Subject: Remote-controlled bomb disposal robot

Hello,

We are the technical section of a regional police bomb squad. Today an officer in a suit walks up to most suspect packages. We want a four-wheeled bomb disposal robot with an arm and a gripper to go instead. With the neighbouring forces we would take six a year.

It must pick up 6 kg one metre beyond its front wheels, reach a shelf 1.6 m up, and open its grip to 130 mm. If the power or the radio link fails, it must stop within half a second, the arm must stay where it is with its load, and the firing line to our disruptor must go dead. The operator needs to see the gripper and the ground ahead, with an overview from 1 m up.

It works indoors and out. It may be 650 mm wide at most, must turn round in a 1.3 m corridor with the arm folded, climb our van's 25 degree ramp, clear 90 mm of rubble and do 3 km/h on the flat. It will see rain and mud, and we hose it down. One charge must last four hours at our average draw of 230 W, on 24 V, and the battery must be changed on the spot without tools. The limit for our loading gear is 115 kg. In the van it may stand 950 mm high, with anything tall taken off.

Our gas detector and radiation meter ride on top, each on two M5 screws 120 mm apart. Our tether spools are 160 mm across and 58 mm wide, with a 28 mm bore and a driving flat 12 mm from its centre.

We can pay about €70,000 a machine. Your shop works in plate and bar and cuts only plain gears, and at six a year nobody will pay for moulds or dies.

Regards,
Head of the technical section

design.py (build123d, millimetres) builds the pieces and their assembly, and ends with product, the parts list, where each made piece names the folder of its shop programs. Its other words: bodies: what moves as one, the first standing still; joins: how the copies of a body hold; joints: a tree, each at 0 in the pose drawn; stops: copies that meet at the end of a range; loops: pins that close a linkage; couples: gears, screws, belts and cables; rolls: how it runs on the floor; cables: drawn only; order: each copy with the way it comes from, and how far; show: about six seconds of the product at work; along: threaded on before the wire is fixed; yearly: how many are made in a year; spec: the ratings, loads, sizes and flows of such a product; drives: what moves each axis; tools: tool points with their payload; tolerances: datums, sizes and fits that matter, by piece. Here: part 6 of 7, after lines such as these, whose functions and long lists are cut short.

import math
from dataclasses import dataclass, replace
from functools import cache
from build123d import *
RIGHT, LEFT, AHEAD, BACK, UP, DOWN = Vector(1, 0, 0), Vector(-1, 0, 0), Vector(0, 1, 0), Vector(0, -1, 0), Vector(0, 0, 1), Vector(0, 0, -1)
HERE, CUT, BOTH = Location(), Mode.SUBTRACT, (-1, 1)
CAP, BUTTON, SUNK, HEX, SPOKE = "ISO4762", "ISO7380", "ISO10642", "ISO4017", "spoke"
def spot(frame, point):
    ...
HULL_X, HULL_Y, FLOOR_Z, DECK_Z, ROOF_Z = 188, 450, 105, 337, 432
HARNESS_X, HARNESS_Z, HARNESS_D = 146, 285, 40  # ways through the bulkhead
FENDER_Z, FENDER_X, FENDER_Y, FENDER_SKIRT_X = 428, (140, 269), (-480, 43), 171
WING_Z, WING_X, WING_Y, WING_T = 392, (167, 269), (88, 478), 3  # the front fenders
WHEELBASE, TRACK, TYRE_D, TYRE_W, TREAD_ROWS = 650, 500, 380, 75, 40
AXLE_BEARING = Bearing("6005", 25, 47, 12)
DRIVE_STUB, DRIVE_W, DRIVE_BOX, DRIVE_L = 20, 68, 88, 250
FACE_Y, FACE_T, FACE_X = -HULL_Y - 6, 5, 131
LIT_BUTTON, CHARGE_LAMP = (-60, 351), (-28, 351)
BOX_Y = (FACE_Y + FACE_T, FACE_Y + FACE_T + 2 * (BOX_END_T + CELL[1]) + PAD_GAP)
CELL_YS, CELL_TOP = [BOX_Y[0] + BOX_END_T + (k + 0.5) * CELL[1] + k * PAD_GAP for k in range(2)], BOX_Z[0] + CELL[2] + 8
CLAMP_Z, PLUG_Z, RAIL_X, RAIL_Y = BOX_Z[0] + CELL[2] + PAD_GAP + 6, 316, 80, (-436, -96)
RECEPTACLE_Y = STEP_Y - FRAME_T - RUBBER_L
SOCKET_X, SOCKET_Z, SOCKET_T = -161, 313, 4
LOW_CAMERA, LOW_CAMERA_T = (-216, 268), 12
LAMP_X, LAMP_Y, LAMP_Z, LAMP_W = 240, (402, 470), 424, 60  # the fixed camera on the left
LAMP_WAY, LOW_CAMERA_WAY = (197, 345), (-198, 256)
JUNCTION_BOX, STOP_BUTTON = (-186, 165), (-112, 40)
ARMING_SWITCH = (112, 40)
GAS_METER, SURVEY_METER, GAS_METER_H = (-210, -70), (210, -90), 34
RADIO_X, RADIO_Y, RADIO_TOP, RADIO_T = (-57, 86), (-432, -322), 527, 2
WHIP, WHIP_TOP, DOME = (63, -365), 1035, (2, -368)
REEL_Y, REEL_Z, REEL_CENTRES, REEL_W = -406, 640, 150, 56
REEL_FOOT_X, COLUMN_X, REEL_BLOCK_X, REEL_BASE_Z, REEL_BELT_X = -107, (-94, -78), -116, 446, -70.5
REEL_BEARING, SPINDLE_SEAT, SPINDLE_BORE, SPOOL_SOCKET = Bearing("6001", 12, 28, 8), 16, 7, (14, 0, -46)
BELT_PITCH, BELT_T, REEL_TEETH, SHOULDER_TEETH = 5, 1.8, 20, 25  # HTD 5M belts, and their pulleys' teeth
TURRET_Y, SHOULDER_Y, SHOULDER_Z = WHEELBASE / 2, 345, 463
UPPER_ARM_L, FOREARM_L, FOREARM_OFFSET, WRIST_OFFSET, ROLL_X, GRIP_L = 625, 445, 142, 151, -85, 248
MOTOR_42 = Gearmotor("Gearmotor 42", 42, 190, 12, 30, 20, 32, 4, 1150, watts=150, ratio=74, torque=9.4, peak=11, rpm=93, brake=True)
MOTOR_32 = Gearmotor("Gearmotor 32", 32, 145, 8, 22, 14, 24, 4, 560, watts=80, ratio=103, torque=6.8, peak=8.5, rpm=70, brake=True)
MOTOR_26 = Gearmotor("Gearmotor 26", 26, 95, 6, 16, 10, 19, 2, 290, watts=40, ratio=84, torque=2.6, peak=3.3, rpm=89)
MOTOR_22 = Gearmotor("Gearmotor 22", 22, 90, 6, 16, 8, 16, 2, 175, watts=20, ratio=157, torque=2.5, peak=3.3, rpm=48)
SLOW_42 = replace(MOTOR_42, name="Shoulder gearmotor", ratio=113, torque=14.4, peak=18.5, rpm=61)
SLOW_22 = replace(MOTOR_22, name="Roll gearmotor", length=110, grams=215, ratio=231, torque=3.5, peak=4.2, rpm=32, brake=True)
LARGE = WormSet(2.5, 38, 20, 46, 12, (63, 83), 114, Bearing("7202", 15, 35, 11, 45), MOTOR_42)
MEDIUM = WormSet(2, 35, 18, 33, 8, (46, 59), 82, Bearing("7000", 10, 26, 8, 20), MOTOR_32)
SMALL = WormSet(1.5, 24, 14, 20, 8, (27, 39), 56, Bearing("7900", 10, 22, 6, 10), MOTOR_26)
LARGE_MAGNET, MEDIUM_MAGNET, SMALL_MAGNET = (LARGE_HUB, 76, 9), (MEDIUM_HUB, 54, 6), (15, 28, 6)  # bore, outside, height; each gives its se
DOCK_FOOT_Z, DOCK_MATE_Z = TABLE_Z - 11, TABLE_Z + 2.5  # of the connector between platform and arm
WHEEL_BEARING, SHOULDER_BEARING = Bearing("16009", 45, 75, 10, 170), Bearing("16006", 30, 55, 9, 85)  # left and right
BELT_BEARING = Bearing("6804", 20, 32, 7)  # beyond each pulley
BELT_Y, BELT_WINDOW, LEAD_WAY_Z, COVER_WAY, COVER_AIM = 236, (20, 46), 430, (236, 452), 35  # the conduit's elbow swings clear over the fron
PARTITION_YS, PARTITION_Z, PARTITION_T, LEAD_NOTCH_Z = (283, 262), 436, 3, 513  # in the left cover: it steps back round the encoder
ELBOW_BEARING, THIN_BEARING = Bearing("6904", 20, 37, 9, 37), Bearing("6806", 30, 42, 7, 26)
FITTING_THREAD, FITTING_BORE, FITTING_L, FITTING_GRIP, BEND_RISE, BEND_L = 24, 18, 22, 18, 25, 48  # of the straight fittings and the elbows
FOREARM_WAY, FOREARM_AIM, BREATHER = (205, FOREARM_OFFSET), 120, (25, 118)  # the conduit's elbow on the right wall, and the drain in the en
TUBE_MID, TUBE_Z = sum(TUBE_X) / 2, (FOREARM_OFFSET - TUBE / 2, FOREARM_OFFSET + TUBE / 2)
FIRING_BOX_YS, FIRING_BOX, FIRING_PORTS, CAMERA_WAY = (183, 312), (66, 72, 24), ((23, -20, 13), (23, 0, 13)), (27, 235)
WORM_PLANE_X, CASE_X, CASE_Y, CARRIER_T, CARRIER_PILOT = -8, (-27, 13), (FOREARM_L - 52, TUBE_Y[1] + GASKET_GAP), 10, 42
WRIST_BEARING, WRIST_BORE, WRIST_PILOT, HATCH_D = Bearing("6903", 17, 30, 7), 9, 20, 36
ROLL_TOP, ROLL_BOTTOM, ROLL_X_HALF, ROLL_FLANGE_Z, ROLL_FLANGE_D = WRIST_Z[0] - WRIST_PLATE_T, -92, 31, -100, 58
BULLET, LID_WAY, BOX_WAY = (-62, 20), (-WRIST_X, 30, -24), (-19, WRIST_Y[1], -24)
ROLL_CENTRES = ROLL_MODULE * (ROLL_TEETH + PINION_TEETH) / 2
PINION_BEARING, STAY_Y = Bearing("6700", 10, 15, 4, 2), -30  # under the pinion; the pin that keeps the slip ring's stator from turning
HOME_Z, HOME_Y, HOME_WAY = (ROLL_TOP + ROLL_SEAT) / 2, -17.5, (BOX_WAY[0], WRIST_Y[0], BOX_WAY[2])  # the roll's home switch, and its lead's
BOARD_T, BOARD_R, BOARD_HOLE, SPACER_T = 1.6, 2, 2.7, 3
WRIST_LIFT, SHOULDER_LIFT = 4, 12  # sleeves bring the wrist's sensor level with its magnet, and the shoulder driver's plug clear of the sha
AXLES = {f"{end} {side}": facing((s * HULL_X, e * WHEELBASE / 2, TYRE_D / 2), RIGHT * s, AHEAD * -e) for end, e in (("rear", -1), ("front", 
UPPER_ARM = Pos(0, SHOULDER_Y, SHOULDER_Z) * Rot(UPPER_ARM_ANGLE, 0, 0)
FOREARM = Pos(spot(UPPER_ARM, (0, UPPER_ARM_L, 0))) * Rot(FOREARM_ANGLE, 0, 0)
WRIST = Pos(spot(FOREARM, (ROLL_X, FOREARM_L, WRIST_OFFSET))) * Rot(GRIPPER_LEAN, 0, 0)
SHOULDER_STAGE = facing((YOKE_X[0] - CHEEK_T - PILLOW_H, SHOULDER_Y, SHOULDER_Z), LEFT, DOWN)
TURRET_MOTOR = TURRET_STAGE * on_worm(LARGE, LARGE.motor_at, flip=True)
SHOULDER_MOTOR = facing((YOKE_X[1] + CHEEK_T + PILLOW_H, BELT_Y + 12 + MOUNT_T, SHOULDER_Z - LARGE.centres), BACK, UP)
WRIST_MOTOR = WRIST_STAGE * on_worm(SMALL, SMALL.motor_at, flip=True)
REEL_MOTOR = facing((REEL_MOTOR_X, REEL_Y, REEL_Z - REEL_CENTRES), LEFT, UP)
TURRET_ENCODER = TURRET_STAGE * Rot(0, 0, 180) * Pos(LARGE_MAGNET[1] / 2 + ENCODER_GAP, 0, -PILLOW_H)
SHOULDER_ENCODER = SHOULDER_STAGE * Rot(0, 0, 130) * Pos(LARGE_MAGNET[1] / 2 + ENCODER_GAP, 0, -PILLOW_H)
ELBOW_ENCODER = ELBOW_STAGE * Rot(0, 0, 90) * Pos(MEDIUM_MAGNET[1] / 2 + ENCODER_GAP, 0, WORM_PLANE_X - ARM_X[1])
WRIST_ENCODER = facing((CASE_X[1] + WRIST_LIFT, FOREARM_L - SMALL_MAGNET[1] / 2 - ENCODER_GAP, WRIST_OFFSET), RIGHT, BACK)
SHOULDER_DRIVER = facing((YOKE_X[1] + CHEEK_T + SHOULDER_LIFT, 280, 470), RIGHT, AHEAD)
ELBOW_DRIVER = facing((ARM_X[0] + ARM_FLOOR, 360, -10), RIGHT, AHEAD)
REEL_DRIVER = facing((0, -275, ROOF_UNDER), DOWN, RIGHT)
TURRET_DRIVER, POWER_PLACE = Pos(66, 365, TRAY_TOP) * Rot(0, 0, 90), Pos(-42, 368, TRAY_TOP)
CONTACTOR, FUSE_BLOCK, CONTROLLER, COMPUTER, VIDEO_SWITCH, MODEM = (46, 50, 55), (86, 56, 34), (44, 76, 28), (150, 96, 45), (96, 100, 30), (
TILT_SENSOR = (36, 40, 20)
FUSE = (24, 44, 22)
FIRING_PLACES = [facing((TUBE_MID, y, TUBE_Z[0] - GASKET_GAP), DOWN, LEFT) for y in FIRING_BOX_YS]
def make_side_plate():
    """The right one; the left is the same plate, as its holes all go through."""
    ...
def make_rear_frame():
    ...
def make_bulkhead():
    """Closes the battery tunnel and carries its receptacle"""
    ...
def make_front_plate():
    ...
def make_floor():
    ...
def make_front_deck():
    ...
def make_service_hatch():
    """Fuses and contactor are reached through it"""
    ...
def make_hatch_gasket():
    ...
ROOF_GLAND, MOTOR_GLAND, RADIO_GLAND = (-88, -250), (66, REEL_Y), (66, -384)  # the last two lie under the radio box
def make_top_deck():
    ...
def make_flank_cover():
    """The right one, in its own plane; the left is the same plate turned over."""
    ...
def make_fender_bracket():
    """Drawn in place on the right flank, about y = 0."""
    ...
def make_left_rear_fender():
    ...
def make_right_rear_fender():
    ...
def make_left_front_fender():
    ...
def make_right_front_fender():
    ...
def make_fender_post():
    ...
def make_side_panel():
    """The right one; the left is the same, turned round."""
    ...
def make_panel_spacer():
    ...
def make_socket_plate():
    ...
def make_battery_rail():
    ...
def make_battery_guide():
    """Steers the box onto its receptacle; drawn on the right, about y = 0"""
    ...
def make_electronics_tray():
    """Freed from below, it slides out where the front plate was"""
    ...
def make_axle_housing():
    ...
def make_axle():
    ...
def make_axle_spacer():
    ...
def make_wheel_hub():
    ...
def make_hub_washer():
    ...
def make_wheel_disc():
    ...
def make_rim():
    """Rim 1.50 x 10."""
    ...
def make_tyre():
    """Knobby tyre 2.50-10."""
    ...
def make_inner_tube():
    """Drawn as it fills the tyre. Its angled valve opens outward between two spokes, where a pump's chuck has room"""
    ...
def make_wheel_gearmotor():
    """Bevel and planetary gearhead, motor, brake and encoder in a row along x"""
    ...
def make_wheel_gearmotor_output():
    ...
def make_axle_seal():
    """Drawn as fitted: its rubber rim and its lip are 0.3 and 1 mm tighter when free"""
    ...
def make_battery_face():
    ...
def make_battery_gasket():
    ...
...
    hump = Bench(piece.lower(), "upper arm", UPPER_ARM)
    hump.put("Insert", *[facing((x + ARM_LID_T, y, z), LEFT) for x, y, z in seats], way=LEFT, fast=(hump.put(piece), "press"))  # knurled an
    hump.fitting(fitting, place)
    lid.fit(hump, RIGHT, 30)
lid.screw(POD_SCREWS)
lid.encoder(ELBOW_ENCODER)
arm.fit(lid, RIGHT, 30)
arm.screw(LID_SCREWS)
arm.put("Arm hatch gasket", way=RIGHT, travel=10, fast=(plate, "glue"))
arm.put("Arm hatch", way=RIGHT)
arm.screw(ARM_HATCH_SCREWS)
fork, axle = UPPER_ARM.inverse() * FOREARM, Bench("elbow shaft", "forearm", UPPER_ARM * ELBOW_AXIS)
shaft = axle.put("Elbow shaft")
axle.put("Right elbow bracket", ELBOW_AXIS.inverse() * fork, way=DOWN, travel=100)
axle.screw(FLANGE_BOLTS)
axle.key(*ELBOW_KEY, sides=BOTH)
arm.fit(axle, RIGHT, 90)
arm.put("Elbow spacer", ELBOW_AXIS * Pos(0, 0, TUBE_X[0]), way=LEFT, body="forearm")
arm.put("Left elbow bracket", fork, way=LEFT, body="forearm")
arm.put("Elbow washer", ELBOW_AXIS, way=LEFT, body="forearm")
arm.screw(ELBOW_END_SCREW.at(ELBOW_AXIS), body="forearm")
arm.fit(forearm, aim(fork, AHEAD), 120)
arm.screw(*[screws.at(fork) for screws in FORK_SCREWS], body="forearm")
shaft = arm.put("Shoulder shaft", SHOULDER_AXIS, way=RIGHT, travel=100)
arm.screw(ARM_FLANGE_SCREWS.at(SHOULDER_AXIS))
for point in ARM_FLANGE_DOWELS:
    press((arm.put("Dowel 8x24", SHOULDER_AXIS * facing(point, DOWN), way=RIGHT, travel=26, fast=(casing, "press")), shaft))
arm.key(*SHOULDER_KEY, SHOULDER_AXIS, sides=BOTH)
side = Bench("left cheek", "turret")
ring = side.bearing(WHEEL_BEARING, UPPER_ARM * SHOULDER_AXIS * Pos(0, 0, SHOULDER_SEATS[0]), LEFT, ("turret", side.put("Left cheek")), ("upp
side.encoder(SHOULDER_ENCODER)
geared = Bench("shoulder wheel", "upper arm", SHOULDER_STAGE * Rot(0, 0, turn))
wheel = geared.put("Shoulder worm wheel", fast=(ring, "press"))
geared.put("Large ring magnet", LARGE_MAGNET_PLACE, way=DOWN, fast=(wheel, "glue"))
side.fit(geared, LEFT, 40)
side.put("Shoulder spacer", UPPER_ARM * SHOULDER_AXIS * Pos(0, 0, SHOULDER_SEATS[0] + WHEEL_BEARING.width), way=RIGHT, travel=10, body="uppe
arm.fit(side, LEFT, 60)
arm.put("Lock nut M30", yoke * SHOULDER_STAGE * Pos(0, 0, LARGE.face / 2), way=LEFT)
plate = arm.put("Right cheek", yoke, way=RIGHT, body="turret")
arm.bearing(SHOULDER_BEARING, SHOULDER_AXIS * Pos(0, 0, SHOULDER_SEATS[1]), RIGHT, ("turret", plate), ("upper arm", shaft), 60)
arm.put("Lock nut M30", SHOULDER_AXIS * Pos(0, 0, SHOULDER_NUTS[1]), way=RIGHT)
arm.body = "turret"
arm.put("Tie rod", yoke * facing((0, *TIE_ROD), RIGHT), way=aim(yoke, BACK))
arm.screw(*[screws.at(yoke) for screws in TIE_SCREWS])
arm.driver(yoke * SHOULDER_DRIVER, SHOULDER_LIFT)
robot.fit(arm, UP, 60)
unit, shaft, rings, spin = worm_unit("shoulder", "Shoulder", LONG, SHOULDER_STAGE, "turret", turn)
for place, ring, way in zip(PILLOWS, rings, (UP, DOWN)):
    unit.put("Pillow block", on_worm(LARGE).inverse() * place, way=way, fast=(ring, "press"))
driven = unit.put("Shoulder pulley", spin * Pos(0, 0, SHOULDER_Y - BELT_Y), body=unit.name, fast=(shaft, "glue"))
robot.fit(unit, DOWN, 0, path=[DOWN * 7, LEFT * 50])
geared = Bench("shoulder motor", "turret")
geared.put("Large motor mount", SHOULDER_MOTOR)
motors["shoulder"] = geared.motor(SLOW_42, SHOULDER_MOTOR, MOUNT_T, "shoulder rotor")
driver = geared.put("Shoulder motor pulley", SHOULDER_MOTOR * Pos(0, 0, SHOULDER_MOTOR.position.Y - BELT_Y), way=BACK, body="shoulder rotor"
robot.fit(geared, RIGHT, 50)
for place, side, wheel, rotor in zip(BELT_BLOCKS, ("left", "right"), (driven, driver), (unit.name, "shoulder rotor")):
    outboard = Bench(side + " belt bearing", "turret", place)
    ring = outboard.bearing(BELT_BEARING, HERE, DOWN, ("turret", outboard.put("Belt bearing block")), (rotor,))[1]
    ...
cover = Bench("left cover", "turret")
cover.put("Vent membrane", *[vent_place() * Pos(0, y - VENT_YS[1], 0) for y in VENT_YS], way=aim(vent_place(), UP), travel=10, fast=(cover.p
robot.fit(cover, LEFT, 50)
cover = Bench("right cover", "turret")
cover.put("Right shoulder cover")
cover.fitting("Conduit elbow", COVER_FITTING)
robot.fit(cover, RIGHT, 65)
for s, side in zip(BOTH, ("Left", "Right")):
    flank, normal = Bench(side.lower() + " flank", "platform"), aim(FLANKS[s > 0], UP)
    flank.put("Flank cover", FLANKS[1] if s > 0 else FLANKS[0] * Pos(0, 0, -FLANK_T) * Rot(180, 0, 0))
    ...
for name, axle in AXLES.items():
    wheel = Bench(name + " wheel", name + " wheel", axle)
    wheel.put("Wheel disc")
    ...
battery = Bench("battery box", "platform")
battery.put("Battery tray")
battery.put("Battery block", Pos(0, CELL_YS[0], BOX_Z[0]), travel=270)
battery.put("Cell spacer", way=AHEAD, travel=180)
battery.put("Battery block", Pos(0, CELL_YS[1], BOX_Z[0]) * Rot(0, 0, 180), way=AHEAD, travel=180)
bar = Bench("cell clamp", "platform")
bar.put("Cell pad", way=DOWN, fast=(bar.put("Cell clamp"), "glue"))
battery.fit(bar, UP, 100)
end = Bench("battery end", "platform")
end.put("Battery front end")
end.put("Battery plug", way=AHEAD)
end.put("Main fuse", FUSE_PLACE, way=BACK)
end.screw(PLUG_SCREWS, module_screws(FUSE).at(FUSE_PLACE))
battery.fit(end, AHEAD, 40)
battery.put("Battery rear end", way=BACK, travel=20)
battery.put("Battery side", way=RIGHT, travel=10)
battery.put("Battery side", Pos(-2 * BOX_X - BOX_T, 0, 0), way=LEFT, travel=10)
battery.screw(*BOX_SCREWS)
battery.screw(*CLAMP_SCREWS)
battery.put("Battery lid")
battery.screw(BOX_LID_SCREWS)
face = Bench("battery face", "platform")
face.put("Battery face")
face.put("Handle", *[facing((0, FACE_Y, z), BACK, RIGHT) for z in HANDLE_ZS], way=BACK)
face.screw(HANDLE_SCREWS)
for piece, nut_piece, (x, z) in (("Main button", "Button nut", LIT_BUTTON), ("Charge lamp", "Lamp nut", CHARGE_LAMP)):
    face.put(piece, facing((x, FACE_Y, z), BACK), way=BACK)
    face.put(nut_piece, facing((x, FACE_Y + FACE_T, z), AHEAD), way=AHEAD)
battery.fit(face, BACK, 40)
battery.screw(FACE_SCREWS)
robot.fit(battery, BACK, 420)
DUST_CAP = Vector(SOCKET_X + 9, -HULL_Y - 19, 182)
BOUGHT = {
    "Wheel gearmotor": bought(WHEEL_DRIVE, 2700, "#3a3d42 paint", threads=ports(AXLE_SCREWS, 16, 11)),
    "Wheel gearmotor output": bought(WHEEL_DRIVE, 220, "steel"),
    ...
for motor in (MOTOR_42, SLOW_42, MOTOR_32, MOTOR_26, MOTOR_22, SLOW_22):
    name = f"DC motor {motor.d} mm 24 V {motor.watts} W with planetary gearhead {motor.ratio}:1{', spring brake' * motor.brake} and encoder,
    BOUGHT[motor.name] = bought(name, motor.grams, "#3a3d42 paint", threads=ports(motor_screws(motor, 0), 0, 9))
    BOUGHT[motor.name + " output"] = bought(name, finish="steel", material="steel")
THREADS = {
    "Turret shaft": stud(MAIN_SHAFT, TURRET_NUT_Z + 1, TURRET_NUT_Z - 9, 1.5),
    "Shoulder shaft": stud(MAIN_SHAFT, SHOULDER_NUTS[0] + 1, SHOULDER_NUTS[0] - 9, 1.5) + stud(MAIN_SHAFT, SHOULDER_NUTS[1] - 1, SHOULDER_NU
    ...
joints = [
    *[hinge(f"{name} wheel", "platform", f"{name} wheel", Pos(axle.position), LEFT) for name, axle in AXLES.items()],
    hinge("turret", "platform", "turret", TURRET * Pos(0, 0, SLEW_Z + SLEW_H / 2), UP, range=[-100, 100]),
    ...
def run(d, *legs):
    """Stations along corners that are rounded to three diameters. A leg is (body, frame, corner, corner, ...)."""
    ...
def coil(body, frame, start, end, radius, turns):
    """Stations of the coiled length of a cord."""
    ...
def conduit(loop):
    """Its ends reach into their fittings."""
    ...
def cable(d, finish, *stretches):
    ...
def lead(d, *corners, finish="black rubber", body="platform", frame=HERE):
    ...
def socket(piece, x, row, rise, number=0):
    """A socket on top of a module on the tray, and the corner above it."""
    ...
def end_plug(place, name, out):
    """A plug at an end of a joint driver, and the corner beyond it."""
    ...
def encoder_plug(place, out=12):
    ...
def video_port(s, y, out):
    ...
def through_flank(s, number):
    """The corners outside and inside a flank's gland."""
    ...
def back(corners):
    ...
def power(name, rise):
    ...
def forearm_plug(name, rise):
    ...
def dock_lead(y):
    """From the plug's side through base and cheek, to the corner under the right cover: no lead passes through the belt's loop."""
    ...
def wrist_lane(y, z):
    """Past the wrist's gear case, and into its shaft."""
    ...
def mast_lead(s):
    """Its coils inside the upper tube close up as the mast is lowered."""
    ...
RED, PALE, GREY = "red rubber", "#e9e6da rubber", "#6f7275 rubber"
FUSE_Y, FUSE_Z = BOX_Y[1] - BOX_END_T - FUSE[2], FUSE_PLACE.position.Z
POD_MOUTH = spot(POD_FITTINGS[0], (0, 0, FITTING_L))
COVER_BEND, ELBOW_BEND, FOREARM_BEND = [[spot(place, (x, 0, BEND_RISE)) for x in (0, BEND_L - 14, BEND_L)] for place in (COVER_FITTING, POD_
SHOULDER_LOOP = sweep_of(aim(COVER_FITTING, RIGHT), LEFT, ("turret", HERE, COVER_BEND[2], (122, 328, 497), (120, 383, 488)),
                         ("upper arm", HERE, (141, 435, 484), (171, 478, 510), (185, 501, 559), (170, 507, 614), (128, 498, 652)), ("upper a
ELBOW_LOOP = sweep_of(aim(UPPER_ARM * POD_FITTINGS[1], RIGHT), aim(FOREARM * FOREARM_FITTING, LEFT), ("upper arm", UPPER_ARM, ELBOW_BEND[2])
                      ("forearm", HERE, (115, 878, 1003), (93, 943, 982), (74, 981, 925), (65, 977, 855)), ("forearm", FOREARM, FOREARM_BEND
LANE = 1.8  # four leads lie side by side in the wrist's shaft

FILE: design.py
# Rails
#   Battery 25.6 V, 42 Ah, 150 A: by the 125 A main fuse, the 150 A drawer connector and leads of 16 mm2 to the contactor, and 5 A by the small fuse and the lit main button to the power board.
#     All drives take 66 A at their ratings, and 128 A for the seconds in which all are at their peaks. The box is charged through its plug, out of the robot.
#   Drives 25.6 V: from the contactor to the fuse block, under the service hatch. 30 A to each wheel controller, 5 A to the reel's driver, 10 A to the turret's,
#     and through the dock, on contacts of their own, 10 A to the shoulder's and 15 A to the elbow's, which passes 5 A on to the wrist driver. The power board's own fuses reset themselves.
#   12 V from the power board's two 5 A converters: one for computer, tilt sensor, lamp, gas detector and arm accessories, which take 2.5 A; one for the video switch, which feeds radio, cameras and survey meter, 3.9 A in all.
#   Firing 25.6 V, 2 A: from a 3 A way of its own on the fuse block, by the key and the power board's arming relay, through the accessory cable to the wrist driver. A short on it blows that fuse alone.
#     There a second relay keeps the socket's two poles off the line and shorted to each other until it is told to connect them, and a separate transistor fires. The aiming socket has 12 V.
#     The pulse lasts 10 ms. A slow 0.5 A fuse on the wrist driver passes it, and opens if the current stays on. The firing lead's plug fits no other header.
#   5 V and 3.3 V: made on each driver for its controller and encoders.
# Drives. Each motor's cable (2 cores for the motor, 2 for a brake, 4 for its encoder) goes to its own driver; one CAN pair links them all to the computer.
#   Wheels, 11 A, 25 A peak: a wheel controller each.   Turret, 6 A, 7 A peak; shoulder, 6 A, 7.7 A peak; elbow, 4 A, 5 A peak; reel, 2 A, 2.5 A peak: a joint driver each, which limits by its shunts, with a brake output.
#   Wrist, 2 A, 2.5 A peak; roll, 1 A, 1.2 A peak, with a brake output; jaws, 1 A, 1.3 A peak, through a slip ring: the wrist driver, whose resistors set these limits.
#   The four output encoders: four cores each to their joint's driver.   The roll's home switch: three cores to the wrist driver. The jaws find their zero on their stop.
#   Pan-tilt cameras have their own drivers, commanded through the video switch.
# Stop: the button's two contacts lie in series with the contactor's coil on the power board, with a transistor that a latch holds on. The computer reads the button's and the latch's state.
#   A watchdog clears the latch 0.22 s after the computer's last pulse, high or low, and so does the button; only a new reset edge sets it. Arming has a second latch, which falls with the first.
#   Without the drive rail all brakes close and the firing line is dead, while computer, radio and cameras stay live.
# Slopes: past 5 degrees on the tilt sensor the computer lets the wheels turn only with the arm folded, at 1 km/h at most, and lets the arm do nothing but fold.
#   On lesser slopes and on the flat it caps the speed at 0.5 km/h unless the arm is folded, so that a hard stop cannot topple the robot.
cables = [
    # Battery box
    lead(7, *[(TERMINAL_X, y, CELL_TOP + z) for y, z in ((CELL_YS[0], 0), (CELL_YS[0], 25), (CELL_YS[1], 25), (CELL_YS[1], 0))], finish=RED),
    lead(7, (-TERMINAL_X, CELL_YS[1], CELL_TOP), (-TERMINAL_X, CELL_YS[1], FUSE_Z), (-21, FUSE_Y - 30, FUSE_Z), (-21, FUSE_Y, FUSE_Z), finish=RED),
    lead(7, (1, FUSE_Y, FUSE_Z), (1, FUSE_Y - 26, FUSE_Z), (-11, FUSE_Y - 26, PLUG_Z - 1), (-11, BOX_Y[1], PLUG_Z - 1), finish=RED),
    lead(7, (-TERMINAL_X, CELL_YS[0], CELL_TOP), (-TERMINAL_X, CELL_YS[0], PLUG_Z + 8), (0, -200, PLUG_Z), (0, BOX_Y[1], PLUG_Z)),
    lead(4, (-10, FUSE_Y + 6, FUSE_Z + 8), (-10, FUSE_Y - 50, FUSE_Z + 8), (LIT_BUTTON[0] - 5, -380, LIT_BUTTON[1] + 5), (LIT_BUTTON[0] - 5, FACE_Y + 32, LIT_BUTTON[1] + 5), finish=RED),
    lead(4, (LIT_BUTTON[0], FACE_Y + 32, LIT_BUTTON[1]), (LIT_BUTTON[0], -390, LIT_BUTTON[1]), (30, -220, 330), (11, -150, PLUG_Z), (11, BOX_Y[1], PLUG_Z), finish=GREY),
    lead(3, (CHARGE_LAMP[0], FACE_Y + 20, CHARGE_LAMP[1]), (CHARGE_LAMP[0], -410, CHARGE_LAMP[1]), (LIT_BUTTON[0] + 7, -410, LIT_BUTTON[1]), (LIT_BUTTON[0] + 7, FACE_Y + 32, LIT_BUTTON[1]), finish=GREY),
    # Supply and stop circuit
    lead(7, (-11, RECEPTACLE_Y, PLUG_Z), (-11, 0, PLUG_Z), *back(socket("Contactor", -10, -1, 70)), finish=RED),
    lead(7, (0, RECEPTACLE_Y, PLUG_Z), (0, 5, PLUG_Z), *back(socket("Fuse block", -30, -1, 90))),
    lead(7, *socket("Contactor", 10, 1, 26), *back(socket("Fuse block", -32, 1, 47)), finish=RED),
    lead(5, (11, RECEPTACLE_Y, PLUG_Z), (11, 20, PLUG_Z), (-76, 200, 240), *back(power("feed", 70)), finish=RED),
    lead(5, (*STOP_BUTTON, DECK_Z), (*STOP_BUTTON, 265), (-90, 200, 255), *back(power("stop", 85)), finish=GREY),
    lead(4, (*ARMING_SWITCH, DECK_Z - 32), (*ARMING_SWITCH, 278), (104, 200, 272), (40, 350, 205), *back(power("key", 55)), finish=RED),
    lead(3, *socket("Fuse block", 38, -1, 110), (ARMING_SWITCH[0] - 6, ARMING_SWITCH[1], 275), (ARMING_SWITCH[0] - 6, ARMING_SWITCH[1], DECK_Z - 32), finish=RED),
    lead(4, *socket("Contactor", -10, 1, 45), *back(power("coil", 62)), finish=GREY),
    lead(4, *power("computer", 52), *back(socket("Computer", -5, 1, 18))),
    lead(3, *socket("Computer", 68, -1, 14), *back(socket("Tilt sensor", 0, -1, 39)), finish=GREY),
    lead(5, *power("video", 58), (30, 280, 225), (80, 10, 262), (80, -70, 262), (80, -90, 400), *back(video_port(1, -130, 32))),
    lead(4, *power("lamp", 45), (95, 300, 262), (150, 120, 290), (150, 120, 374), (197, 150, 374), (*LAMP_WAY, 372), (*LAMP_WAY, 410), (LAMP_X, 352, LAMP_Z + 8), (LAMP_X, LAMP_Y[0] - 24, LAMP_Z + 8)),
    # Wheels
    *[lead(6, *socket("Fuse block", x, 1, 30 + 8 * k), *back(socket("Wheel controller", -10, -1, 36 + 8 * k, k)), finish=RED) for k, x in enumerate((-18, -4, 10, 24))],
    *[lead(8, (s * HARNESS_X, DRIVE_L - WHEELBASE / 2, TYRE_D / 2), (s * HARNESS_X, 0, TYRE_D / 2), (s * 135, 10, 268), *back(socket("Wheel controller", 10, -1, 105, 1 + (s > 0)))) for s in BOTH],
    *[lead(8, (s * HARNESS_X, WHEELBASE / 2 - DRIVE_L, TYRE_D / 2), (s * HARNESS_X, 45, TYRE_D / 2), (s * 140, 45, 246), *back(socket("Wheel controller", 10, -1, 88, 3 * (s > 0)))) for s in BOTH],
    lead(4, *socket("Computer", -57, -1, 18), *back(socket("Wheel controller", -10, 1, 35)), finish=GREY),
    *[lead(4, *socket("Wheel controller", 10, 1, 16, k), *back(socket("Wheel controller", -10, 1, 16, k + 1)), finish=GREY) for k in range(3)],
    # Reel
    lead(5, *socket("Fuse block", 30, -1, 70), (-60, -10, 250), (-60, -70, 250), (-100, -85, 398), (-108, -300, 405), *back(end_plug(REEL_DRIVER, "bus in", 25)), finish=RED),
    lead(4, *socket("Wheel controller", 10, 1, 60, 3), (95, 0, 245), (95, -70, 245), (108, -95, 395), (108, -300, 400), *back(end_plug(REEL_DRIVER, "bus out", 25)), finish=GREY),
    lead(5, spot(REEL_MOTOR, (0, 0, -MOTOR_26.length)), (*MOTOR_GLAND, REEL_Z - REEL_CENTRES), (*MOTOR_GLAND, 392), (80, -340, 394), *back(end_plug(REEL_DRIVER, "motor", 45))),
    lead(2.5, (0, 0, REEL_BLOCK_X), (0, 0, SPOOL_SOCKET[2]), Vector(SPOOL_SOCKET) + LEFT * 5, finish=GREY, body="reel spindle", frame=SPINDLE),
    lead(6, (REEL_BLOCK_X - 16, REEL_Y, REEL_Z - 31), (REEL_BLOCK_X - 16, REEL_Y, 565), (-144, -355, 530), (-146, -325, 462), (-135, -250, 456), (*ROOF_GLAND, 490), (*ROOF_GLAND, 396), *back(video_port(-1, -205, 25))),
    lead(6, (SOCKET_X + 2, 10 - HULL_Y, SOCKET_Z), (SOCKET_X + 2, -300, SOCKET_Z), (-115, -220, 370), *back(video_port(-1, -192, 58))),
    lead(1.5, (SOCKET_X + 2, -HULL_Y - 17, SOCKET_Z - 9.5), (DUST_CAP.X - 2, DUST_CAP.Y, 250), DUST_CAP + UP * 4),
    # Radio, cameras and detectors
    lead(5, *video_port(1, -205, 20), (68, -340, 404), (*RADIO_GLAND, 404), (*RADIO_GLAND, 476), (35, -342, 476), (35, -342, ROOF_Z + MODEM[2])),
    lead(4, (35, -366, ROOF_Z + MODEM[2]), (35, -366, 474), (*WHIP, 495), (*WHIP, RADIO_TOP - 12)),
    lead(4, (5, -360, ROOF_Z + MODEM[2]), (5, -360, 475), (*DOME, 495), (*DOME, RADIO_TOP - 12)),
    lead(5, *socket("Computer", 60, -1, 40), (65, 10, 275), (65, -70, 275), (65, -85, 398), *back(video_port(1, -142, 18)), finish=GREY),
    *[mast_lead(s) for s in BOTH],
    lead(4, (-LAMP_X, LAMP_Y[0] - 24, LAMP_Z + 8), (-LAMP_X, 352, LAMP_Z + 8), (-LAMP_WAY[0], LAMP_WAY[1], 410), (-LAMP_WAY[0], LAMP_WAY[1], 372), (-197, 200, 368), (JUNCTION_BOX[0] - 3, JUNCTION_BOX[1] + 2, 370),
         (JUNCTION_BOX[0] - 3, JUNCTION_BOX[1] + 2, WING_Z)),
    lead(4, (*LOW_CAMERA_WAY, WING_Z + LOW_CAMERA_T), (*LOW_CAMERA_WAY, 364), (-192, 190, 362), (JUNCTION_BOX[0] + 3, JUNCTION_BOX[1] + 2, 364), (JUNCTION_BOX[0] + 3, JUNCTION_BOX[1] + 2, WING_Z)),
    cable(5, "black rubber", run(5, ("platform", HERE, (JUNCTION_BOX[0], JUNCTION_BOX[1] - 3, WING_Z), (JUNCTION_BOX[0], JUNCTION_BOX[1] - 3, 370), (-208, 156, 358))),
          coil("platform", HERE, (-214, 148, 347), (-216, 20, 354), 9, 7),
          run(5, ("platform", HERE, (-212, 0, 368), (-205, -70, 380), *through_flank(-1, 1), (-118, -130, 365), *back(video_port(-1, -150, 62))))),
    lead(5, (GAS_METER[0], GAS_METER[1] + 98, FENDER_Z + 18), (GAS_METER[0], 75, FENDER_Z + 18), (-150, 120, 400), (-150, 120, 290), *back(socket("Computer", -40, -1, 70))),
    lead(6, (204, SURVEY_METER[1] - 145, FENDER_Z + 12), (204, -322, FENDER_Z + 8), (126, -310, FENDER_Z + 8), (130, -240, 418), (190, -170, 404), *through_flank(1, 1), (118, -130, 365), *back(video_port(1, -160, 62)), finish=GREY),
    # Turret
    lead(6, *socket("Fuse block", 36, 1, 55), (62, 250, 205), *back(end_plug(TURRET_DRIVER, "bus in", 23)), finish=RED),
    lead(4, *socket("Computer", 62, 1, 16), (62, 312, 190), *back(end_plug(TURRET_DRIVER, "bus in", 14)), finish=GREY),
    lead(6, *end_plug(TURRET_DRIVER, "motor", 22), (84, 420, 250), (100, -5, 282), *[spot(TURRET_MOTOR, (0, 0, -MOTOR_42.length - z)) for z in (26, 0)]),
    lead(3, *end_plug(TURRET_DRIVER, "encoder", 12), (75, 320, 232), (-90, 290, 262), *back(encoder_plug(TURRET_ENCODER, 20)), finish=GREY),
    # Shoulder
    cable(8, RED, run(8, ("platform", HERE, *socket("Fuse block", 12, -1, 125), (12, 225, 240), (4.5, TURRET_Y, 235)), ("turret", HERE, (4.5, TURRET_Y, DOCK_FOOT_Z)))),
    cable(3, GREY, run(3, ("platform", HERE, *end_plug(TURRET_DRIVER, "bus out", 14), (50, 410, 220), (-1, TURRET_Y + 6, 225)), ("turret", HERE, (-1, TURRET_Y + 6, DOCK_FOOT_Z)))),
    cable(6, GREY, run(6, ("platform", HERE, *power("accessories", 65), (-5, TURRET_Y, 215)), ("turret", HERE, (-5, TURRET_Y, DOCK_FOOT_Z)))),
    lead(5, *dock_lead(-7), (88, TURRET_Y - 7, 480), (90, 225, 480), *back(end_plug(SHOULDER_DRIVER, "bus in", 23)), finish=RED, body="turret"),
    lead(6, *end_plug(SHOULDER_DRIVER, "motor", 124), spot(SHOULDER_MOTOR, (MOTOR_42.d / 2, 0, 11 - MOTOR_42.length)), body="turret"),
    lead(3, *end_plug(SHOULDER_DRIVER, "encoder", 11), (52, BELT_Y, LEAD_WAY_Z), (-54, BELT_Y, LEAD_WAY_Z), (-50, BELT_Y, 490), (-48, 250, LEAD_NOTCH_Z), (-48, 275, LEAD_NOTCH_Z), *back(encoder_plug(SHOULDER_ENCODER, 8)),
         finish=GREY, body="turret"),
    conduit(SHOULDER_LOOP),
    conduit(ELBOW_LOOP),
    cable(7, "black rubber", run(7, ("turret", HERE, *dock_lead(0), (89, TURRET_Y, 450), (76, 280, COVER_WAY[1]), (76, *COVER_WAY), *COVER_BEND[:2])), SHOULDER_LOOP,
          run(7, ("upper arm", UPPER_ARM, POD_MOUTH + LEFT * 12, (-16, POD_WAYS[0][0], 3), *back(end_plug(ELBOW_DRIVER, "bus in", 20))))),
    lead(5, *end_plug(ELBOW_DRIVER, "motor", 8), (-8, 414, -14), (WORM_PLANE_X, 414, MOTOR_32.d / 2 - MEDIUM.centres), body="upper arm", frame=UPPER_ARM),
    lead(3, *end_plug(ELBOW_DRIVER, "encoder", 12), (4, 315, -19), (4, 520, 0), *back(encoder_plug(ELBOW_ENCODER, 16)), finish=GREY, body="upper arm", frame=UPPER_ARM),
    # Wrist and gripper
    cable(7, "black rubber", run(7, ("upper arm", UPPER_ARM, *end_plug(ELBOW_DRIVER, "bus out", 20), (-16, ELBOW_BEND[0].Y, 5), *ELBOW_BEND[:2])), ELBOW_LOOP,
          run(7, ("forearm", FOREARM, *back(FOREARM_BEND[:2]), (TUBE_MID + 8, FOREARM_WAY[0] - 2, FOREARM_OFFSET - 3), *back(forearm_plug("bus in", 29))))),
    cable(6, GREY, run(6, ("turret", HERE, *dock_lead(6.5), (89, TURRET_Y + 6.5, 457), (76, 280, COVER_WAY[1] + 7), (76, COVER_WAY[0], COVER_WAY[1] + 4), *COVER_BEND[:2])), SHOULDER_LOOP,
          run(6, ("upper arm", UPPER_ARM, POD_MOUTH + LEFT * 12, (-4, POD_WAYS[0][0], 18), (-4, 360, 27), (-4, ELBOW_BEND[0].Y, 17), *ELBOW_BEND[:2])), ELBOW_LOOP,
          run(6, ("forearm", FOREARM, *back(FOREARM_BEND[:2]), (TUBE_MID - 8, FOREARM_WAY[0] + 2, FOREARM_OFFSET - 3), *back(forearm_plug("accessories", 29))))),
    lead(4, *forearm_plug("wrist", 35), *[spot(WRIST_MOTOR, (0, 0, -MOTOR_26.length - z)) for z in (14, 0)], body="forearm", frame=FOREARM),
    lead(3, *forearm_plug("encoder", 29), (27, 262, 138), *back(encoder_plug(WRIST_ENCODER)), finish=GREY, body="forearm", frame=FOREARM),
    *[cable(d, "black rubber", run(d, ("forearm", FOREARM, *forearm_plug(name, 16), *wrist_lane(1, z)),
                                   ("wrist", WRIST, (16, LANE, z * LANE), (18, ROLL_CENTRES, z * LANE), (21, ROLL_CENTRES, entry), (SLOW_22.d / 2, ROLL_CENTRES, entry))))
      for name, d, z, entry in (("wrist roll", 3, -1, 22), ("brake", 2.5, 1, 28))],
    cable(3, "black rubber", run(3, ("forearm", FOREARM, *forearm_plug("jaws", 20), *wrist_lane(-1, 1)), ("wrist", WRIST, (9.8, -LANE, LANE)))),
    cable(2.5, "black rubber", run(2.5, ("forearm", FOREARM, *forearm_plug("home", 16), *wrist_lane(-1, -1)),
                                   ("wrist", WRIST, (16, -LANE, -LANE), (16, -18, -14), (HOME_WAY[0], -18, HOME_WAY[2]), (HOME_WAY[0], -54, HOME_WAY[2]), (0, -54, HOME_Z), (0, HOME_Y - 25, HOME_Z)))),
    *[lead(2.5, *forearm_plug(name, rise), *via, *[spot(place, point) for point in ((-4, 0, -14), (-4, 0, 13), *turn, (11, port[1], 13))], finish=RED, body="forearm", frame=FOREARM)
      for name, rise, via, turn, place, port in zip(("first socket", "second socket"), (37, 47), ([], [(14, 280, 117)]), ([(-4, FIRING_PORTS[0][1], 13)], []), FIRING_PLACES, FIRING_PORTS)],
    cable(2.5, "white rubber", run(2.5, ("forearm", FOREARM, *forearm_plug("camera", 35), (*CAMERA_WAY, 128), (*CAMERA_WAY, 96), (33, 262, 94))), coil("forearm", FOREARM, (38, 275, 91), (38, 335, 91), 8, 6),
          run(2.5, ("forearm", FOREARM, (39, 350, 103), (37, 500, 103))), coil("forearm", FOREARM, (30, 515, 108), (30, 565, 116), 6, 5),
          run(2.5, ("forearm", FOREARM, (20, 580, 135)), ("wrist", WRIST, (40, 85, -70), (BOX_WAY[0], 75, BOX_WAY[2]), (BOX_WAY[0], *LID_WAY[1:]), (-45, *LID_WAY[1:]), (*BULLET, LID_WAY[2]), (*BULLET, ROLL_TOP + 16)))),
]

def copies(piece, shape):
    return [place * shape for place in places[piece]]


if __name__ == "__main__":
    assembly = Compound(children=[
        *copies("Floor", make_floor()),  # Floor
        *copies("Rear frame", make_rear_frame()),  # Rear frame
        *copies("Bulkhead", make_bulkhead()),  # Bulkhead
        *copies("Front plate", make_front_plate()),  # Front plate
        *copies("Side plate", make_side_plate()),  # Side plate
        *copies("Battery rail", make_battery_rail()),  # Battery rail
        *copies("Battery guide", make_battery_guide()),  # Battery guide
        *copies("Battery receptacle", make_battery_receptacle()),  # Battery receptacle
        *copies("Socket plate", make_socket_plate()),  # Socket plate
        *copies("Tether socket", make_tether_socket()),  # Tether socket
        *copies("Axle housing", make_axle_housing()),  # Axle housing
        *copies("Bearing 6005 outer ring", bearing_ring(AXLE_BEARING, outer=True)),  # Bearing 6005 outer ring
        *copies("Bearing 6005 inner ring", bearing_ring(AXLE_BEARING, outer=False)),  # Bearing 6005 inner ring
        *copies("Axle", make_axle()),  # Axle
        *copies("Axle spacer", make_axle_spacer()),  # Axle spacer
        *copies("Axle seal", make_axle_seal()),  # Axle seal
        *copies("Key 6x6x40", key((6, 6), 40)),  # Key 6x6x40
        *copies("Key 8x7x40", key((8, 7), 40)),  # Key 8x7x40
        *copies("Wheel gearmotor", make_wheel_gearmotor()),  # Wheel gearmotor
        *copies("Wheel gearmotor output", make_wheel_gearmotor_output()),  # Wheel gearmotor output
        *copies("Wheel hub", make_wheel_hub()),  # Wheel hub
        *copies("Wheel stud", make_wheel_stud()),  # Wheel stud
        *copies("Hub washer", make_hub_washer()),  # Hub washer
        *copies("Rubber mount", make_rubber_mount()),  # Rubber mount
        *copies("Electronics tray", make_electronics_tray()),  # Electronics tray
        *copies("Contactor", module(CONTACTOR)),  # Contactor
        *copies("Fuse block", module(FUSE_BLOCK)),  # Fuse block
        *copies("Computer", module(COMPUTER)),  # Computer
        *copies("Tilt sensor", module(TILT_SENSOR)),  # Tilt sensor
        *copies("Wheel controller", module(CONTROLLER)),  # Wheel controller
        *copies("Power board spacer", make_power_board_spacer()),  # Power board spacer
        *copies("Power board", make_power_board()),  # Power board
        *copies("Driver spacer", make_driver_spacer()),  # Driver spacer
        *copies("Joint driver board", make_joint_driver_board()),  # Joint driver board
        *copies("Front deck", make_front_deck()),  # Front deck
        *copies("Slewing ring outer", make_slewing_ring_outer()),  # Slewing ring outer
        *copies("Slewing ring inner", make_slewing_ring_inner()),  # Slewing ring inner
        *copies("Turret shaft", make_turret_shaft()),  # Turret shaft
        *copies("Dowel 6x16", pin(6, 16)),  # Dowel 6x16
        *copies("Turntable", make_turntable()),  # Turntable
        *copies("Dowel 6x20", pin(6, 20)),  # Dowel 6x20
        *copies("Dock socket", make_dock_socket()),  # Dock socket
        *copies("Encoder spacer", make_encoder_spacer()),  # Encoder spacer
        *copies("Encoder board", make_encoder_board()),  # Encoder board
        *copies("Key 8x7x28", key((8, 7), 28)),  # Key 8x7x28
        *copies("Large worm wheel", make_large_worm_wheel()),  # Large worm wheel
        *copies("Large ring magnet", ring_magnet(*LARGE_MAGNET)),  # Large ring magnet
        *copies("Lock nut M30", lock_nut(30, 45, 7)),  # Lock nut M30
        *copies("Large worm", make_large_worm()),  # Large worm
        *copies("Bearing 7202 outer ring", bearing_ring(LARGE.bearing, outer=True)),  # Bearing 7202 outer ring
        *copies("Bearing 7202 inner ring", bearing_ring(LARGE.bearing, outer=False)),  # Bearing 7202 inner ring
        *copies("Pillow block", make_pillow_block()),  # Pillow block
        *copies("Large coupling", coupling(LARGE, 25)),  # Large coupling
        *copies("Dowel 6x40", pin(6, 40)),  # Dowel 6x40
        *copies("Motor shim", make_motor_shim()),  # Motor shim
        *copies("Large motor mount", make_large_motor_mount()),  # Large motor mount
        *copies("Gearmotor 42", gearmotor_case(MOTOR_42)),  # Gearmotor 42
        *copies("Gearmotor 42 output", gearmotor_output(MOTOR_42)),  # Gearmotor 42 output
        *copies("Grease pan", make_grease_pan()),  # Grease pan
        *copies("Stop button", make_stop_button()),  # Stop button
        *copies("Arming switch", make_main_button()),  # Arming switch
        *copies("Button nut", make_button_nut()),  # Button nut
        *copies("Cable gland", make_cable_gland()),  # Cable gland
        *copies("Hatch gasket", make_hatch_gasket()),  # Hatch gasket
        *copies("Service hatch", make_service_hatch()),  # Service hatch
        *copies("Top deck", make_top_deck()),  # Top deck
        *copies("Radio modem", module(MODEM)),  # Radio modem
        *copies("Video switch", make_video_switch()),  # Video switch
        *copies("Reel column", make_reel_column()),  # Reel column
        *copies("Reel block", make_reel_block()),  # Reel block
        *copies("Bearing 6001 outer ring", bearing_ring(REEL_BEARING, outer=True)),  # Bearing 6001 outer ring
        *copies("Bearing 6001 inner ring", bearing_ring(REEL_BEARING, outer=False)),  # Bearing 6001 inner ring
        *copies("Reel spindle", make_reel_spindle()),  # Reel spindle
        *copies("Spindle pulley", pulley(REEL_TEETH, SPINDLE_SEAT, 13)),  # Spindle pulley
        *copies("Thin nut M12", thin_nut(12, 18, 6)),  # Thin nut M12
        *copies("Slip ring", make_slip_ring()),  # Slip ring
        *copies("Slip ring rotor", make_slip_ring_rotor()),  # Slip ring rotor
        *copies("Reel motor bracket", make_reel_motor_bracket()),  # Reel motor bracket
        *copies("Spool socket", make_spool_socket()),  # Spool socket
        *copies("Reel cover", make_reel_cover()),  # Reel cover
        *copies("Gearmotor 26", gearmotor_case(MOTOR_26)),  # Gearmotor 26
        *copies("Gearmotor 26 output", gearmotor_output(MOTOR_26)),  # Gearmotor 26 output
        *copies("Reel motor pulley", pulley(REEL_TEETH, MOTOR_26.shaft, 13)),  # Reel motor pulley
        *copies("Reel belt", belt(REEL_TEETH, REEL_CENTRES, 9)),  # Reel belt
        *copies("Reel nut", make_reel_nut()),  # Reel nut
        *copies("Reel foot", make_reel_foot()),  # Reel foot
        *copies("Index plunger", make_index_plunger()),  # Index plunger
        *copies("Radio box", make_radio_box()),  # Radio box
        *copies("Whip antenna", make_whip_antenna()),  # Whip antenna
        *copies("Thin nut M10", thin_nut(10, 16, 5)),  # Thin nut M10
        *copies("Dome antenna", make_dome_antenna()),  # Dome antenna
        *copies("Lead nut", make_lead_nut()),  # Lead nut
        *copies("Finger", make_finger()),  # Finger
        *copies("Finger tip", make_finger_tip()),  # Finger tip
        *copies("Dowel 5x16", pin(5, 16)),  # Dowel 5x16
        *copies("Jaw link", make_jaw_link()),  # Jaw link
        *copies("Palm", make_palm()),  # Palm
        *copies("Screw bush", make_screw_bush()),  # Screw bush
        *copies("Dowel 6x32", pin(6, 32)),  # Dowel 6x32
        *copies("Thrust bearing seat ring", plain_ring(11, 24, 6)),  # Thrust bearing seat ring
        *copies("Thrust bearing shaft ring", plain_ring(10, 23, 3)),  # Thrust bearing shaft ring
        *copies("Lead screw", make_lead_screw()),  # Lead screw
        *copies("Stop washer", make_stop_washer()),  # Stop washer
        *copies("Roll housing", make_roll_housing()),  # Roll housing
        *copies("Bearing 6806 outer ring", bearing_ring(THIN_BEARING, outer=True)),  # Bearing 6806 outer ring
        *copies("Bearing 6806 inner ring", bearing_ring(THIN_BEARING, outer=False)),  # Bearing 6806 inner ring
        *copies("Roll shaft", make_roll_shaft()),  # Roll shaft
        *copies("Gearmotor 22", gearmotor_case(MOTOR_22)),  # Gearmotor 22
        *copies("Gearmotor 22 output", gearmotor_output(MOTOR_22)),  # Gearmotor 22 output
        *copies("Roll spacer", make_roll_spacer()),  # Roll spacer
        *copies("Roll washer", make_roll_washer()),  # Roll washer
        *copies("Roll cover", make_roll_cover()),  # Roll cover
        *copies("Roll seal", make_roll_seal()),  # Roll seal
        *copies("Key 4x4x14", key((4, 4), 14)),  # Key 4x4x14
        *copies("Roll gear", make_roll_gear()),  # Roll gear
        *copies("Wrist plate", make_wrist_plate()),  # Wrist plate
        *copies("Roll gearmotor", gearmotor_case(SLOW_22)),  # Roll gearmotor
        *copies("Roll gearmotor output", gearmotor_output(SLOW_22)),  # Roll gearmotor output
        *copies("Roll pinion", make_roll_pinion()),  # Roll pinion
        *copies("Bearing 6700 outer ring", bearing_ring(PINION_BEARING, outer=True)),  # Bearing 6700 outer ring
        *copies("Bearing 6700 inner ring", bearing_ring(PINION_BEARING, outer=False)),  # Bearing 6700 inner ring
        *copies("Dowel 6x60", pin(6, 60)),  # Dowel 6x60
        *copies("Roll slip ring", make_roll_ring_stator()),  # Roll slip ring
        *copies("Roll slip ring rotor", make_roll_ring_rotor()),  # Roll slip ring rotor
        *copies("Home switch", make_home_switch()),  # Home switch
        *copies("Thin nut M5", thin_nut(5, 8, 2.7)),  # Thin nut M5
        *copies("Nut M5", thin_nut(5, 8, 4.7)),  # Nut M5
        *copies("Cable tie", make_cable_tie()),  # Cable tie
        *copies("Wrist gear case", make_wrist_gear_case()),  # Wrist gear case
        *copies("Small worm", make_small_worm()),  # Small worm
        *copies("Bearing 7900 outer ring", bearing_ring(SMALL.bearing, outer=True)),  # Bearing 7900 outer ring
        *copies("Bearing 7900 inner ring", bearing_ring(SMALL.bearing, outer=False)),  # Bearing 7900 inner ring
        *copies("Small coupling", coupling(SMALL, 16)),  # Small coupling
        *copies("Worm retainer", make_worm_retainer()),  # Worm retainer
        *copies("Small motor plate", make_small_motor_plate()),  # Small motor plate
        *copies("Bearing 6903 outer ring", bearing_ring(WRIST_BEARING, outer=True)),  # Bearing 6903 outer ring
        *copies("Bearing 6903 inner ring", bearing_ring(WRIST_BEARING, outer=False)),  # Bearing 6903 inner ring
        *copies("Forearm tube", make_forearm_tube()),  # Forearm tube
        *copies("Small grommet", grommet(5.5, 2.5)),  # Small grommet
        *copies("Small worm wheel", make_small_worm_wheel()),  # Small worm wheel
        *copies("Clutch cone", make_clutch_cone()),  # Clutch cone
        *copies("Disc spring", make_disc_spring()),  # Disc spring
        *copies("Carrier gasket", make_carrier_gasket()),  # Carrier gasket
        *copies("Wrist bearing carrier", make_wrist_bearing_carrier()),  # Wrist bearing carrier
        *copies("Wrist shaft", make_wrist_shaft()),  # Wrist shaft
        *copies("Wrist spacer", make_wrist_spacer()),  # Wrist spacer
        *copies("Spacer sleeve 4", plain_ring(BOARD_HOLE, 5, WRIST_LIFT)),  # Spacer sleeve 4
        *copies("Key 5x3x16", key((5, 3), 16)),  # Key 5x3x16
        *copies("Lock nut M17", lock_nut(17, 28, 5)),  # Lock nut M17
        *copies("Small ring magnet", ring_magnet(*SMALL_MAGNET)),  # Small ring magnet
        *copies("Wrist hatch", make_wrist_hatch()),  # Wrist hatch
        *copies("Wrist hatch gasket", make_wrist_hatch_gasket()),  # Wrist hatch gasket
        *copies("Tube end gasket", make_tube_end_gasket()),  # Tube end gasket
        *copies("Breather drain", make_breather_drain()),  # Breather drain
        *copies("Board cover gasket", make_board_cover_gasket()),  # Board cover gasket
        *copies("Forearm end cap", make_forearm_end_cap()),  # Forearm end cap
        *copies("Board cover", make_board_cover()),  # Board cover
        *copies("Wrist driver spacer", make_wrist_driver_spacer()),  # Wrist driver spacer
        *copies("Wrist driver board", make_wrist_driver_board()),  # Wrist driver board
        *copies("Forearm plug", make_forearm_plug()),  # Forearm plug
        *copies("Fork nut plate", make_fork_nut_plate()),  # Fork nut plate
        *copies("Firing box gasket", make_firing_box_gasket()),  # Firing box gasket
        *copies("Conduit fitting", make_conduit_fitting()),  # Conduit fitting
        *copies("Firing box", make_firing_box()),  # Firing box
        *copies("Firing socket", make_firing_socket()),  # Firing socket
        *copies("Aiming socket", make_firing_socket()),  # Aiming socket
        *copies("Blanking plug", make_blanking_plug()),  # Blanking plug
        *copies("Wrist box", make_wrist_box()),  # Wrist box
        *copies("Wrist lid", make_wrist_lid()),  # Wrist lid
        *copies("Bullet camera", make_bullet_camera()),  # Bullet camera
        *copies("Upper arm", make_upper_arm()),  # Upper arm
        *copies("Bearing 6904 outer ring", bearing_ring(ELBOW_BEARING, outer=True)),  # Bearing 6904 outer ring
        *copies("Bearing 6904 inner ring", bearing_ring(ELBOW_BEARING, outer=False)),  # Bearing 6904 inner ring
        *copies("Medium worm", make_medium_worm()),  # Medium worm
        *copies("Bearing 7000 outer ring", bearing_ring(MEDIUM.bearing, outer=True)),  # Bearing 7000 outer ring
        *copies("Bearing 7000 inner ring", bearing_ring(MEDIUM.bearing, outer=False)),  # Bearing 7000 inner ring
        *copies("Bearing shoe", make_bearing_shoe()),  # Bearing shoe
        *copies("Medium coupling", coupling(MEDIUM, 20)),  # Medium coupling
        *copies("Medium motor mount", make_medium_motor_mount()),  # Medium motor mount
        *copies("Gearmotor 32", gearmotor_case(MOTOR_32)),  # Gearmotor 32
        *copies("Gearmotor 32 output", gearmotor_output(MOTOR_32)),  # Gearmotor 32 output
        *copies("Medium worm wheel", make_medium_worm_wheel()),  # Medium worm wheel
        *copies("Medium ring magnet", ring_magnet(*MEDIUM_MAGNET)),  # Medium ring magnet
        *copies("Upper arm lid", make_upper_arm_lid()),  # Upper arm lid
        *copies("Elbow hub", make_elbow_hub()),  # Elbow hub
        *copies("Lower pod", make_lower_pod()),  # Lower pod
        *copies("Insert", make_insert()),  # Insert
        *copies("Upper pod", make_upper_pod()),  # Upper pod

        *copies("Conduit elbow", make_conduit_elbow()),  # Conduit elbow
        *copies("Conduit nut", thin_nut(FITTING_THREAD, 30, 5)),  # Conduit nut
        *copies("Dowel 4x12", pin(4, 12)),  # Dowel 4x12
        *copies("Arm hatch", make_arm_hatch()),  # Arm hatch
        *copies("Arm hatch gasket", make_arm_hatch_gasket()),  # Arm hatch gasket
        *copies("Elbow shaft", make_elbow_shaft()),  # Elbow shaft
        *copies("Right elbow bracket", make_right_elbow_bracket()),  # Right elbow bracket
        *copies("Key 6x6x28", key((6, 6), 28)),  # Key 6x6x28
        *copies("Elbow spacer", make_elbow_spacer()),  # Elbow spacer
        *copies("Left elbow bracket", make_left_elbow_bracket()),  # Left elbow bracket
        *copies("Elbow washer", make_elbow_washer()),  # Elbow washer
        *copies("Shoulder shaft", make_shoulder_shaft()),  # Shoulder shaft
        *copies("Dowel 8x24", pin(8, 24)),  # Dowel 8x24
        *copies("Key 8x7x45", key((8, 7), 45)),  # Key 8x7x45
        *copies("Shoulder worm wheel", make_shoulder_worm_wheel()),  # Shoulder worm wheel
        *copies("Bearing 16009 outer ring", bearing_ring(WHEEL_BEARING, outer=True)),  # Bearing 16009 outer ring
        *copies("Bearing 16009 inner ring", bearing_ring(WHEEL_BEARING, outer=False)),  # Bearing 16009 inner ring
        *copies("Shoulder spacer", make_shoulder_spacer()),  # Shoulder spacer
        *copies("Left cheek", make_left_cheek()),  # Left cheek
        *copies("Bearing 16006 outer ring", bearing_ring(SHOULDER_BEARING, outer=True)),  # Bearing 16006 outer ring
        *copies("Bearing 16006 inner ring", bearing_ring(SHOULDER_BEARING, outer=False)),  # Bearing 16006 inner ring
        *copies("Right cheek", make_right_cheek()),  # Right cheek
        *copies("Tie rod", make_tie_rod()),  # Tie rod
        *copies("Spacer sleeve 12", plain_ring(BOARD_HOLE, 5, SHOULDER_LIFT)),  # Spacer sleeve 12
        *copies("Yoke base", make_yoke_base()),  # Yoke base
        *copies("Dock plug", make_dock_plug()),  # Dock plug
        *copies("Belt guard", make_belt_guard()),  # Belt guard
        *copies("Shoulder worm", make_shoulder_worm()),  # Shoulder worm
        *copies("Shoulder pulley", pulley(SHOULDER_TEETH, LARGE.stub, 20, BELT_BEARING)),  # Shoulder pulley
        *copies("Shoulder motor pulley", pulley(SHOULDER_TEETH, SLOW_42.shaft, 20, BELT_BEARING)),  # Shoulder motor pulley
        *copies("Belt bearing block", make_belt_bearing_block()),  # Belt bearing block
        *copies("Bearing 6804 outer ring", bearing_ring(BELT_BEARING, outer=True)),  # Bearing 6804 outer ring
        *copies("Bearing 6804 inner ring", bearing_ring(BELT_BEARING, outer=False)),  # Bearing 6804 inner ring
        *copies("Shoulder gearmotor", gearmotor_case(SLOW_42)),  # Shoulder gearmotor
        *copies("Shoulder gearmotor output", gearmotor_output(SLOW_42)),  # Shoulder gearmotor output
        *copies("Shoulder belt", belt(SHOULDER_TEETH, SHOULDER_MOTOR.position.X - SHOULDER_STAGE.position.X, 15)),  # Shoulder belt
        *copies("Left shoulder cover", make_left_shoulder_cover()),  # Left shoulder cover
        *copies("Vent membrane", make_vent_membrane()),  # Vent membrane
        *copies("Right shoulder cover", make_right_shoulder_cover()),  # Right shoulder cover
        *copies("Flank cover", make_flank_cover()),  # Flank cover
        *copies("Fender bracket", make_fender_bracket()),  # Fender bracket
        *copies("Left rear fender", make_left_rear_fender()),  # Left rear fender
        *copies("Gas detector", make_gas_detector()),  # Gas detector
        *copies("Mast foot", make_mast_foot()),  # Mast foot
        *copies("Lower mast", make_lower_mast()),  # Lower mast
        *copies("Mast gusset", make_mast_gusset()),  # Mast gusset
        *copies("Large grommet", grommet(9, 5)),  # Large grommet
        *copies("Mast collar", make_mast_collar()),  # Mast collar
        *copies("Upper mast", make_upper_mast()),  # Upper mast
        *copies("Mast head", make_mast_head()),  # Mast head
        *copies("Camera base", make_camera_base()),  # Camera base
        *copies("Camera yoke", make_camera_yoke()),  # Camera yoke
        *copies("Camera head", make_camera_head()),  # Camera head
        *copies("Collar lever", make_collar_lever()),  # Collar lever
        *copies("Collar nut", make_collar_nut()),  # Collar nut
        *copies("Left front fender", make_left_front_fender()),  # Left front fender
        *copies("Lamp bracket", make_lamp_bracket()),  # Lamp bracket
        *copies("Front camera", make_front_camera()),  # Front camera
        *copies("Camera plinth", make_camera_plinth()),  # Camera plinth
        *copies("Junction box", make_junction_box()),  # Junction box
        *copies("Fender post", make_fender_post()),  # Fender post
        *copies("Panel spacer", make_panel_spacer()),  # Panel spacer
        *copies("Side panel", make_side_panel()),  # Side panel
        *copies("Star knob", make_star_knob()),  # Star knob
        *copies("Right rear fender", make_right_rear_fender()),  # Right rear fender
        *copies("Survey meter", make_survey_meter()),  # Survey meter
        *copies("Right front fender", make_right_front_fender()),  # Right front fender
        *copies("Headlamp", make_front_camera()),  # Headlamp
        *copies("Wheel disc", make_wheel_disc()),  # Wheel disc
        *copies("Rim", make_rim()),  # Rim
        *copies("Inner tube", make_inner_tube()),  # Inner tube
        *copies("Tyre", make_tyre()),  # Tyre
        *copies("Washer M10", plain_ring(10.5, 20, 2)),  # Washer M10
        *copies("Dome nut", make_dome_nut()),  # Dome nut
        *copies("Battery tray", make_battery_tray()),  # Battery tray
        *copies("Battery block", make_battery_block()),  # Battery block
        *copies("Cell spacer", make_cell_spacer()),  # Cell spacer
        *copies("Cell clamp", make_cell_clamp()),  # Cell clamp
        *copies("Cell pad", make_cell_pad()),  # Cell pad
        *copies("Battery front end", make_battery_front_end()),  # Battery front end
        *copies("Battery plug", make_battery_plug()),  # Battery plug
        *copies("Main fuse", module(FUSE)),  # Main fuse
        *copies("Battery rear end", make_battery_rear_end()),  # Battery rear end
        *copies("Battery side", make_battery_side()),  # Battery side
        *copies("Battery lid", make_battery_lid()),  # Battery lid
        *copies("Battery face", make_battery_face()),  # Battery face
        *copies("Handle", make_handle()),  # Handle
        *copies("Main button", make_main_button()),  # Main button
        *copies("Charge lamp", make_charge_lamp()),  # Charge lamp
        *copies("Lamp nut", make_lamp_nut()),  # Lamp nut
        *copies("Battery gasket", make_battery_gasket()),  # Battery gasket
        *copies("Shim ring", plain_ring(7, 13, 1)),  # Shim ring
        *copies("Dust cap", make_dust_cap()),  # Dust cap
        *copies("Button screw M3x10", screw(BUTTON, 3, 10)),  # Button screw M3x10
        *copies("Button screw M3x6", screw(BUTTON, 3, 6)),  # Button screw M3x6
        *copies("Button screw M3x8", screw(BUTTON, 3, 8)),  # Button screw M3x8
        *copies("Button screw M4x10", screw(BUTTON, 4, 10)),  # Button screw M4x10
        *copies("Button screw M4x12", screw(BUTTON, 4, 12)),  # Button screw M4x12
        *copies("Button screw M4x16", screw(BUTTON, 4, 16)),  # Button screw M4x16
        *copies("Button screw M4x8", screw(BUTTON, 4, 8)),  # Button screw M4x8
        *copies("Button screw M5x10", screw(BUTTON, 5, 10)),  # Button screw M5x10
        *copies("Button screw M5x12", screw(BUTTON, 5, 12)),  # Button screw M5x12
        *copies("Button screw M5x16", screw(BUTTON, 5, 16)),  # Button screw M5x16
        *copies("Button screw M5x20", screw(BUTTON, 5, 20)),  # Button screw M5x20
        *copies("Button screw M6x16", screw(BUTTON, 6, 16)),  # Button screw M6x16
        *copies("Button screw M6x20", screw(BUTTON, 6, 20)),  # Button screw M6x20
        *copies("Cap screw M2.5x8", screw(CAP, 2.5, 8)),  # Cap screw M2.5x8
        *copies("Cap screw M2.5x12", screw(CAP, 2.5, 12)),  # Cap screw M2.5x12
        *copies("Cap screw M2.5x20", screw(CAP, 2.5, 20)),  # Cap screw M2.5x20
        *copies("Cap screw M3x12", screw(CAP, 3, 12)),  # Cap screw M3x12
        *copies("Cap screw M3x8", screw(CAP, 3, 8)),  # Cap screw M3x8
        *copies("Cap screw M4x12", screw(CAP, 4, 12)),  # Cap screw M4x12
        *copies("Cap screw M4x14", screw(CAP, 4, 14)),  # Cap screw M4x14
        *copies("Cap screw M4x16", screw(CAP, 4, 16)),  # Cap screw M4x16
        *copies("Cap screw M4x25", screw(CAP, 4, 25)),  # Cap screw M4x25
        *copies("Cap screw M4x30", screw(CAP, 4, 30)),  # Cap screw M4x30
        *copies("Cap screw M4x50", screw(CAP, 4, 50)),  # Cap screw M4x50
        *copies("Cap screw M4x8", screw(CAP, 4, 8)),  # Cap screw M4x8
        *copies("Cap screw M5x16", screw(CAP, 5, 16)),  # Cap screw M5x16
        *copies("Cap screw M5x10", screw(CAP, 5, 10)),  # Cap screw M5x10
        *copies("Cap screw M5x40", screw(CAP, 5, 40)),  # Cap screw M5x40
        *copies("Cap screw M6x20", screw(CAP, 6, 20)),  # Cap screw M6x20
        *copies("Cap screw M6x25", screw(CAP, 6, 25)),  # Cap screw M6x25
        *copies("Cap screw M6x40", screw(CAP, 6, 40)),  # Cap screw M6x40
        *copies("Cap screw M6x45", screw(CAP, 6, 45)),  # Cap screw M6x45
        *copies("Cap screw M6x65", screw(CAP, 6, 65)),  # Cap screw M6x65
        *copies("Cap screw M8x16", screw(CAP, 8, 16)),  # Cap screw M8x16
        *copies("Countersunk screw M3x10", screw(SUNK, 3, 10)),  # Countersunk screw M3x10
        *copies("Countersunk screw M3x16", screw(SUNK, 3, 16)),  # Countersunk screw M3x16
        *copies("Countersunk screw M3x8", screw(SUNK, 3, 8)),  # Countersunk screw M3x8
        *copies("Countersunk screw M4x12", screw(SUNK, 4, 12)),  # Countersunk screw M4x12
        *copies("Countersunk screw M4x16", screw(SUNK, 4, 16)),  # Countersunk screw M4x16
        *copies("Countersunk screw M4x20", screw(SUNK, 4, 20)),  # Countersunk screw M4x20
        *copies("Countersunk screw M4x25", screw(SUNK, 4, 25)),  # Countersunk screw M4x25
        *copies("Countersunk screw M4x30", screw(SUNK, 4, 30)),  # Countersunk screw M4x30
        *copies("Countersunk screw M4x35", screw(SUNK, 4, 35)),  # Countersunk screw M4x35
        *copies("Countersunk screw M5x12", screw(SUNK, 5, 12)),  # Countersunk screw M5x12
        *copies("Countersunk screw M5x20", screw(SUNK, 5, 20)),  # Countersunk screw M5x20
        *copies("Countersunk screw M5x25", screw(SUNK, 5, 25)),  # Countersunk screw M5x25
        *copies("Countersunk screw M6x16", screw(SUNK, 6, 16)),  # Countersunk screw M6x16
        *copies("Countersunk screw M6x25", screw(SUNK, 6, 25)),  # Countersunk screw M6x25
        *copies("Hexagon bolt M5x16", screw(HEX, 5, 16)),  # Hexagon bolt M5x16
        *copies("Hexagon bolt M8x20", screw(HEX, 8, 20)),  # Hexagon bolt M8x20
        *copies("Spoke M4x40", screw(SPOKE, 4, 40)),  # Spoke M4x40
    ])
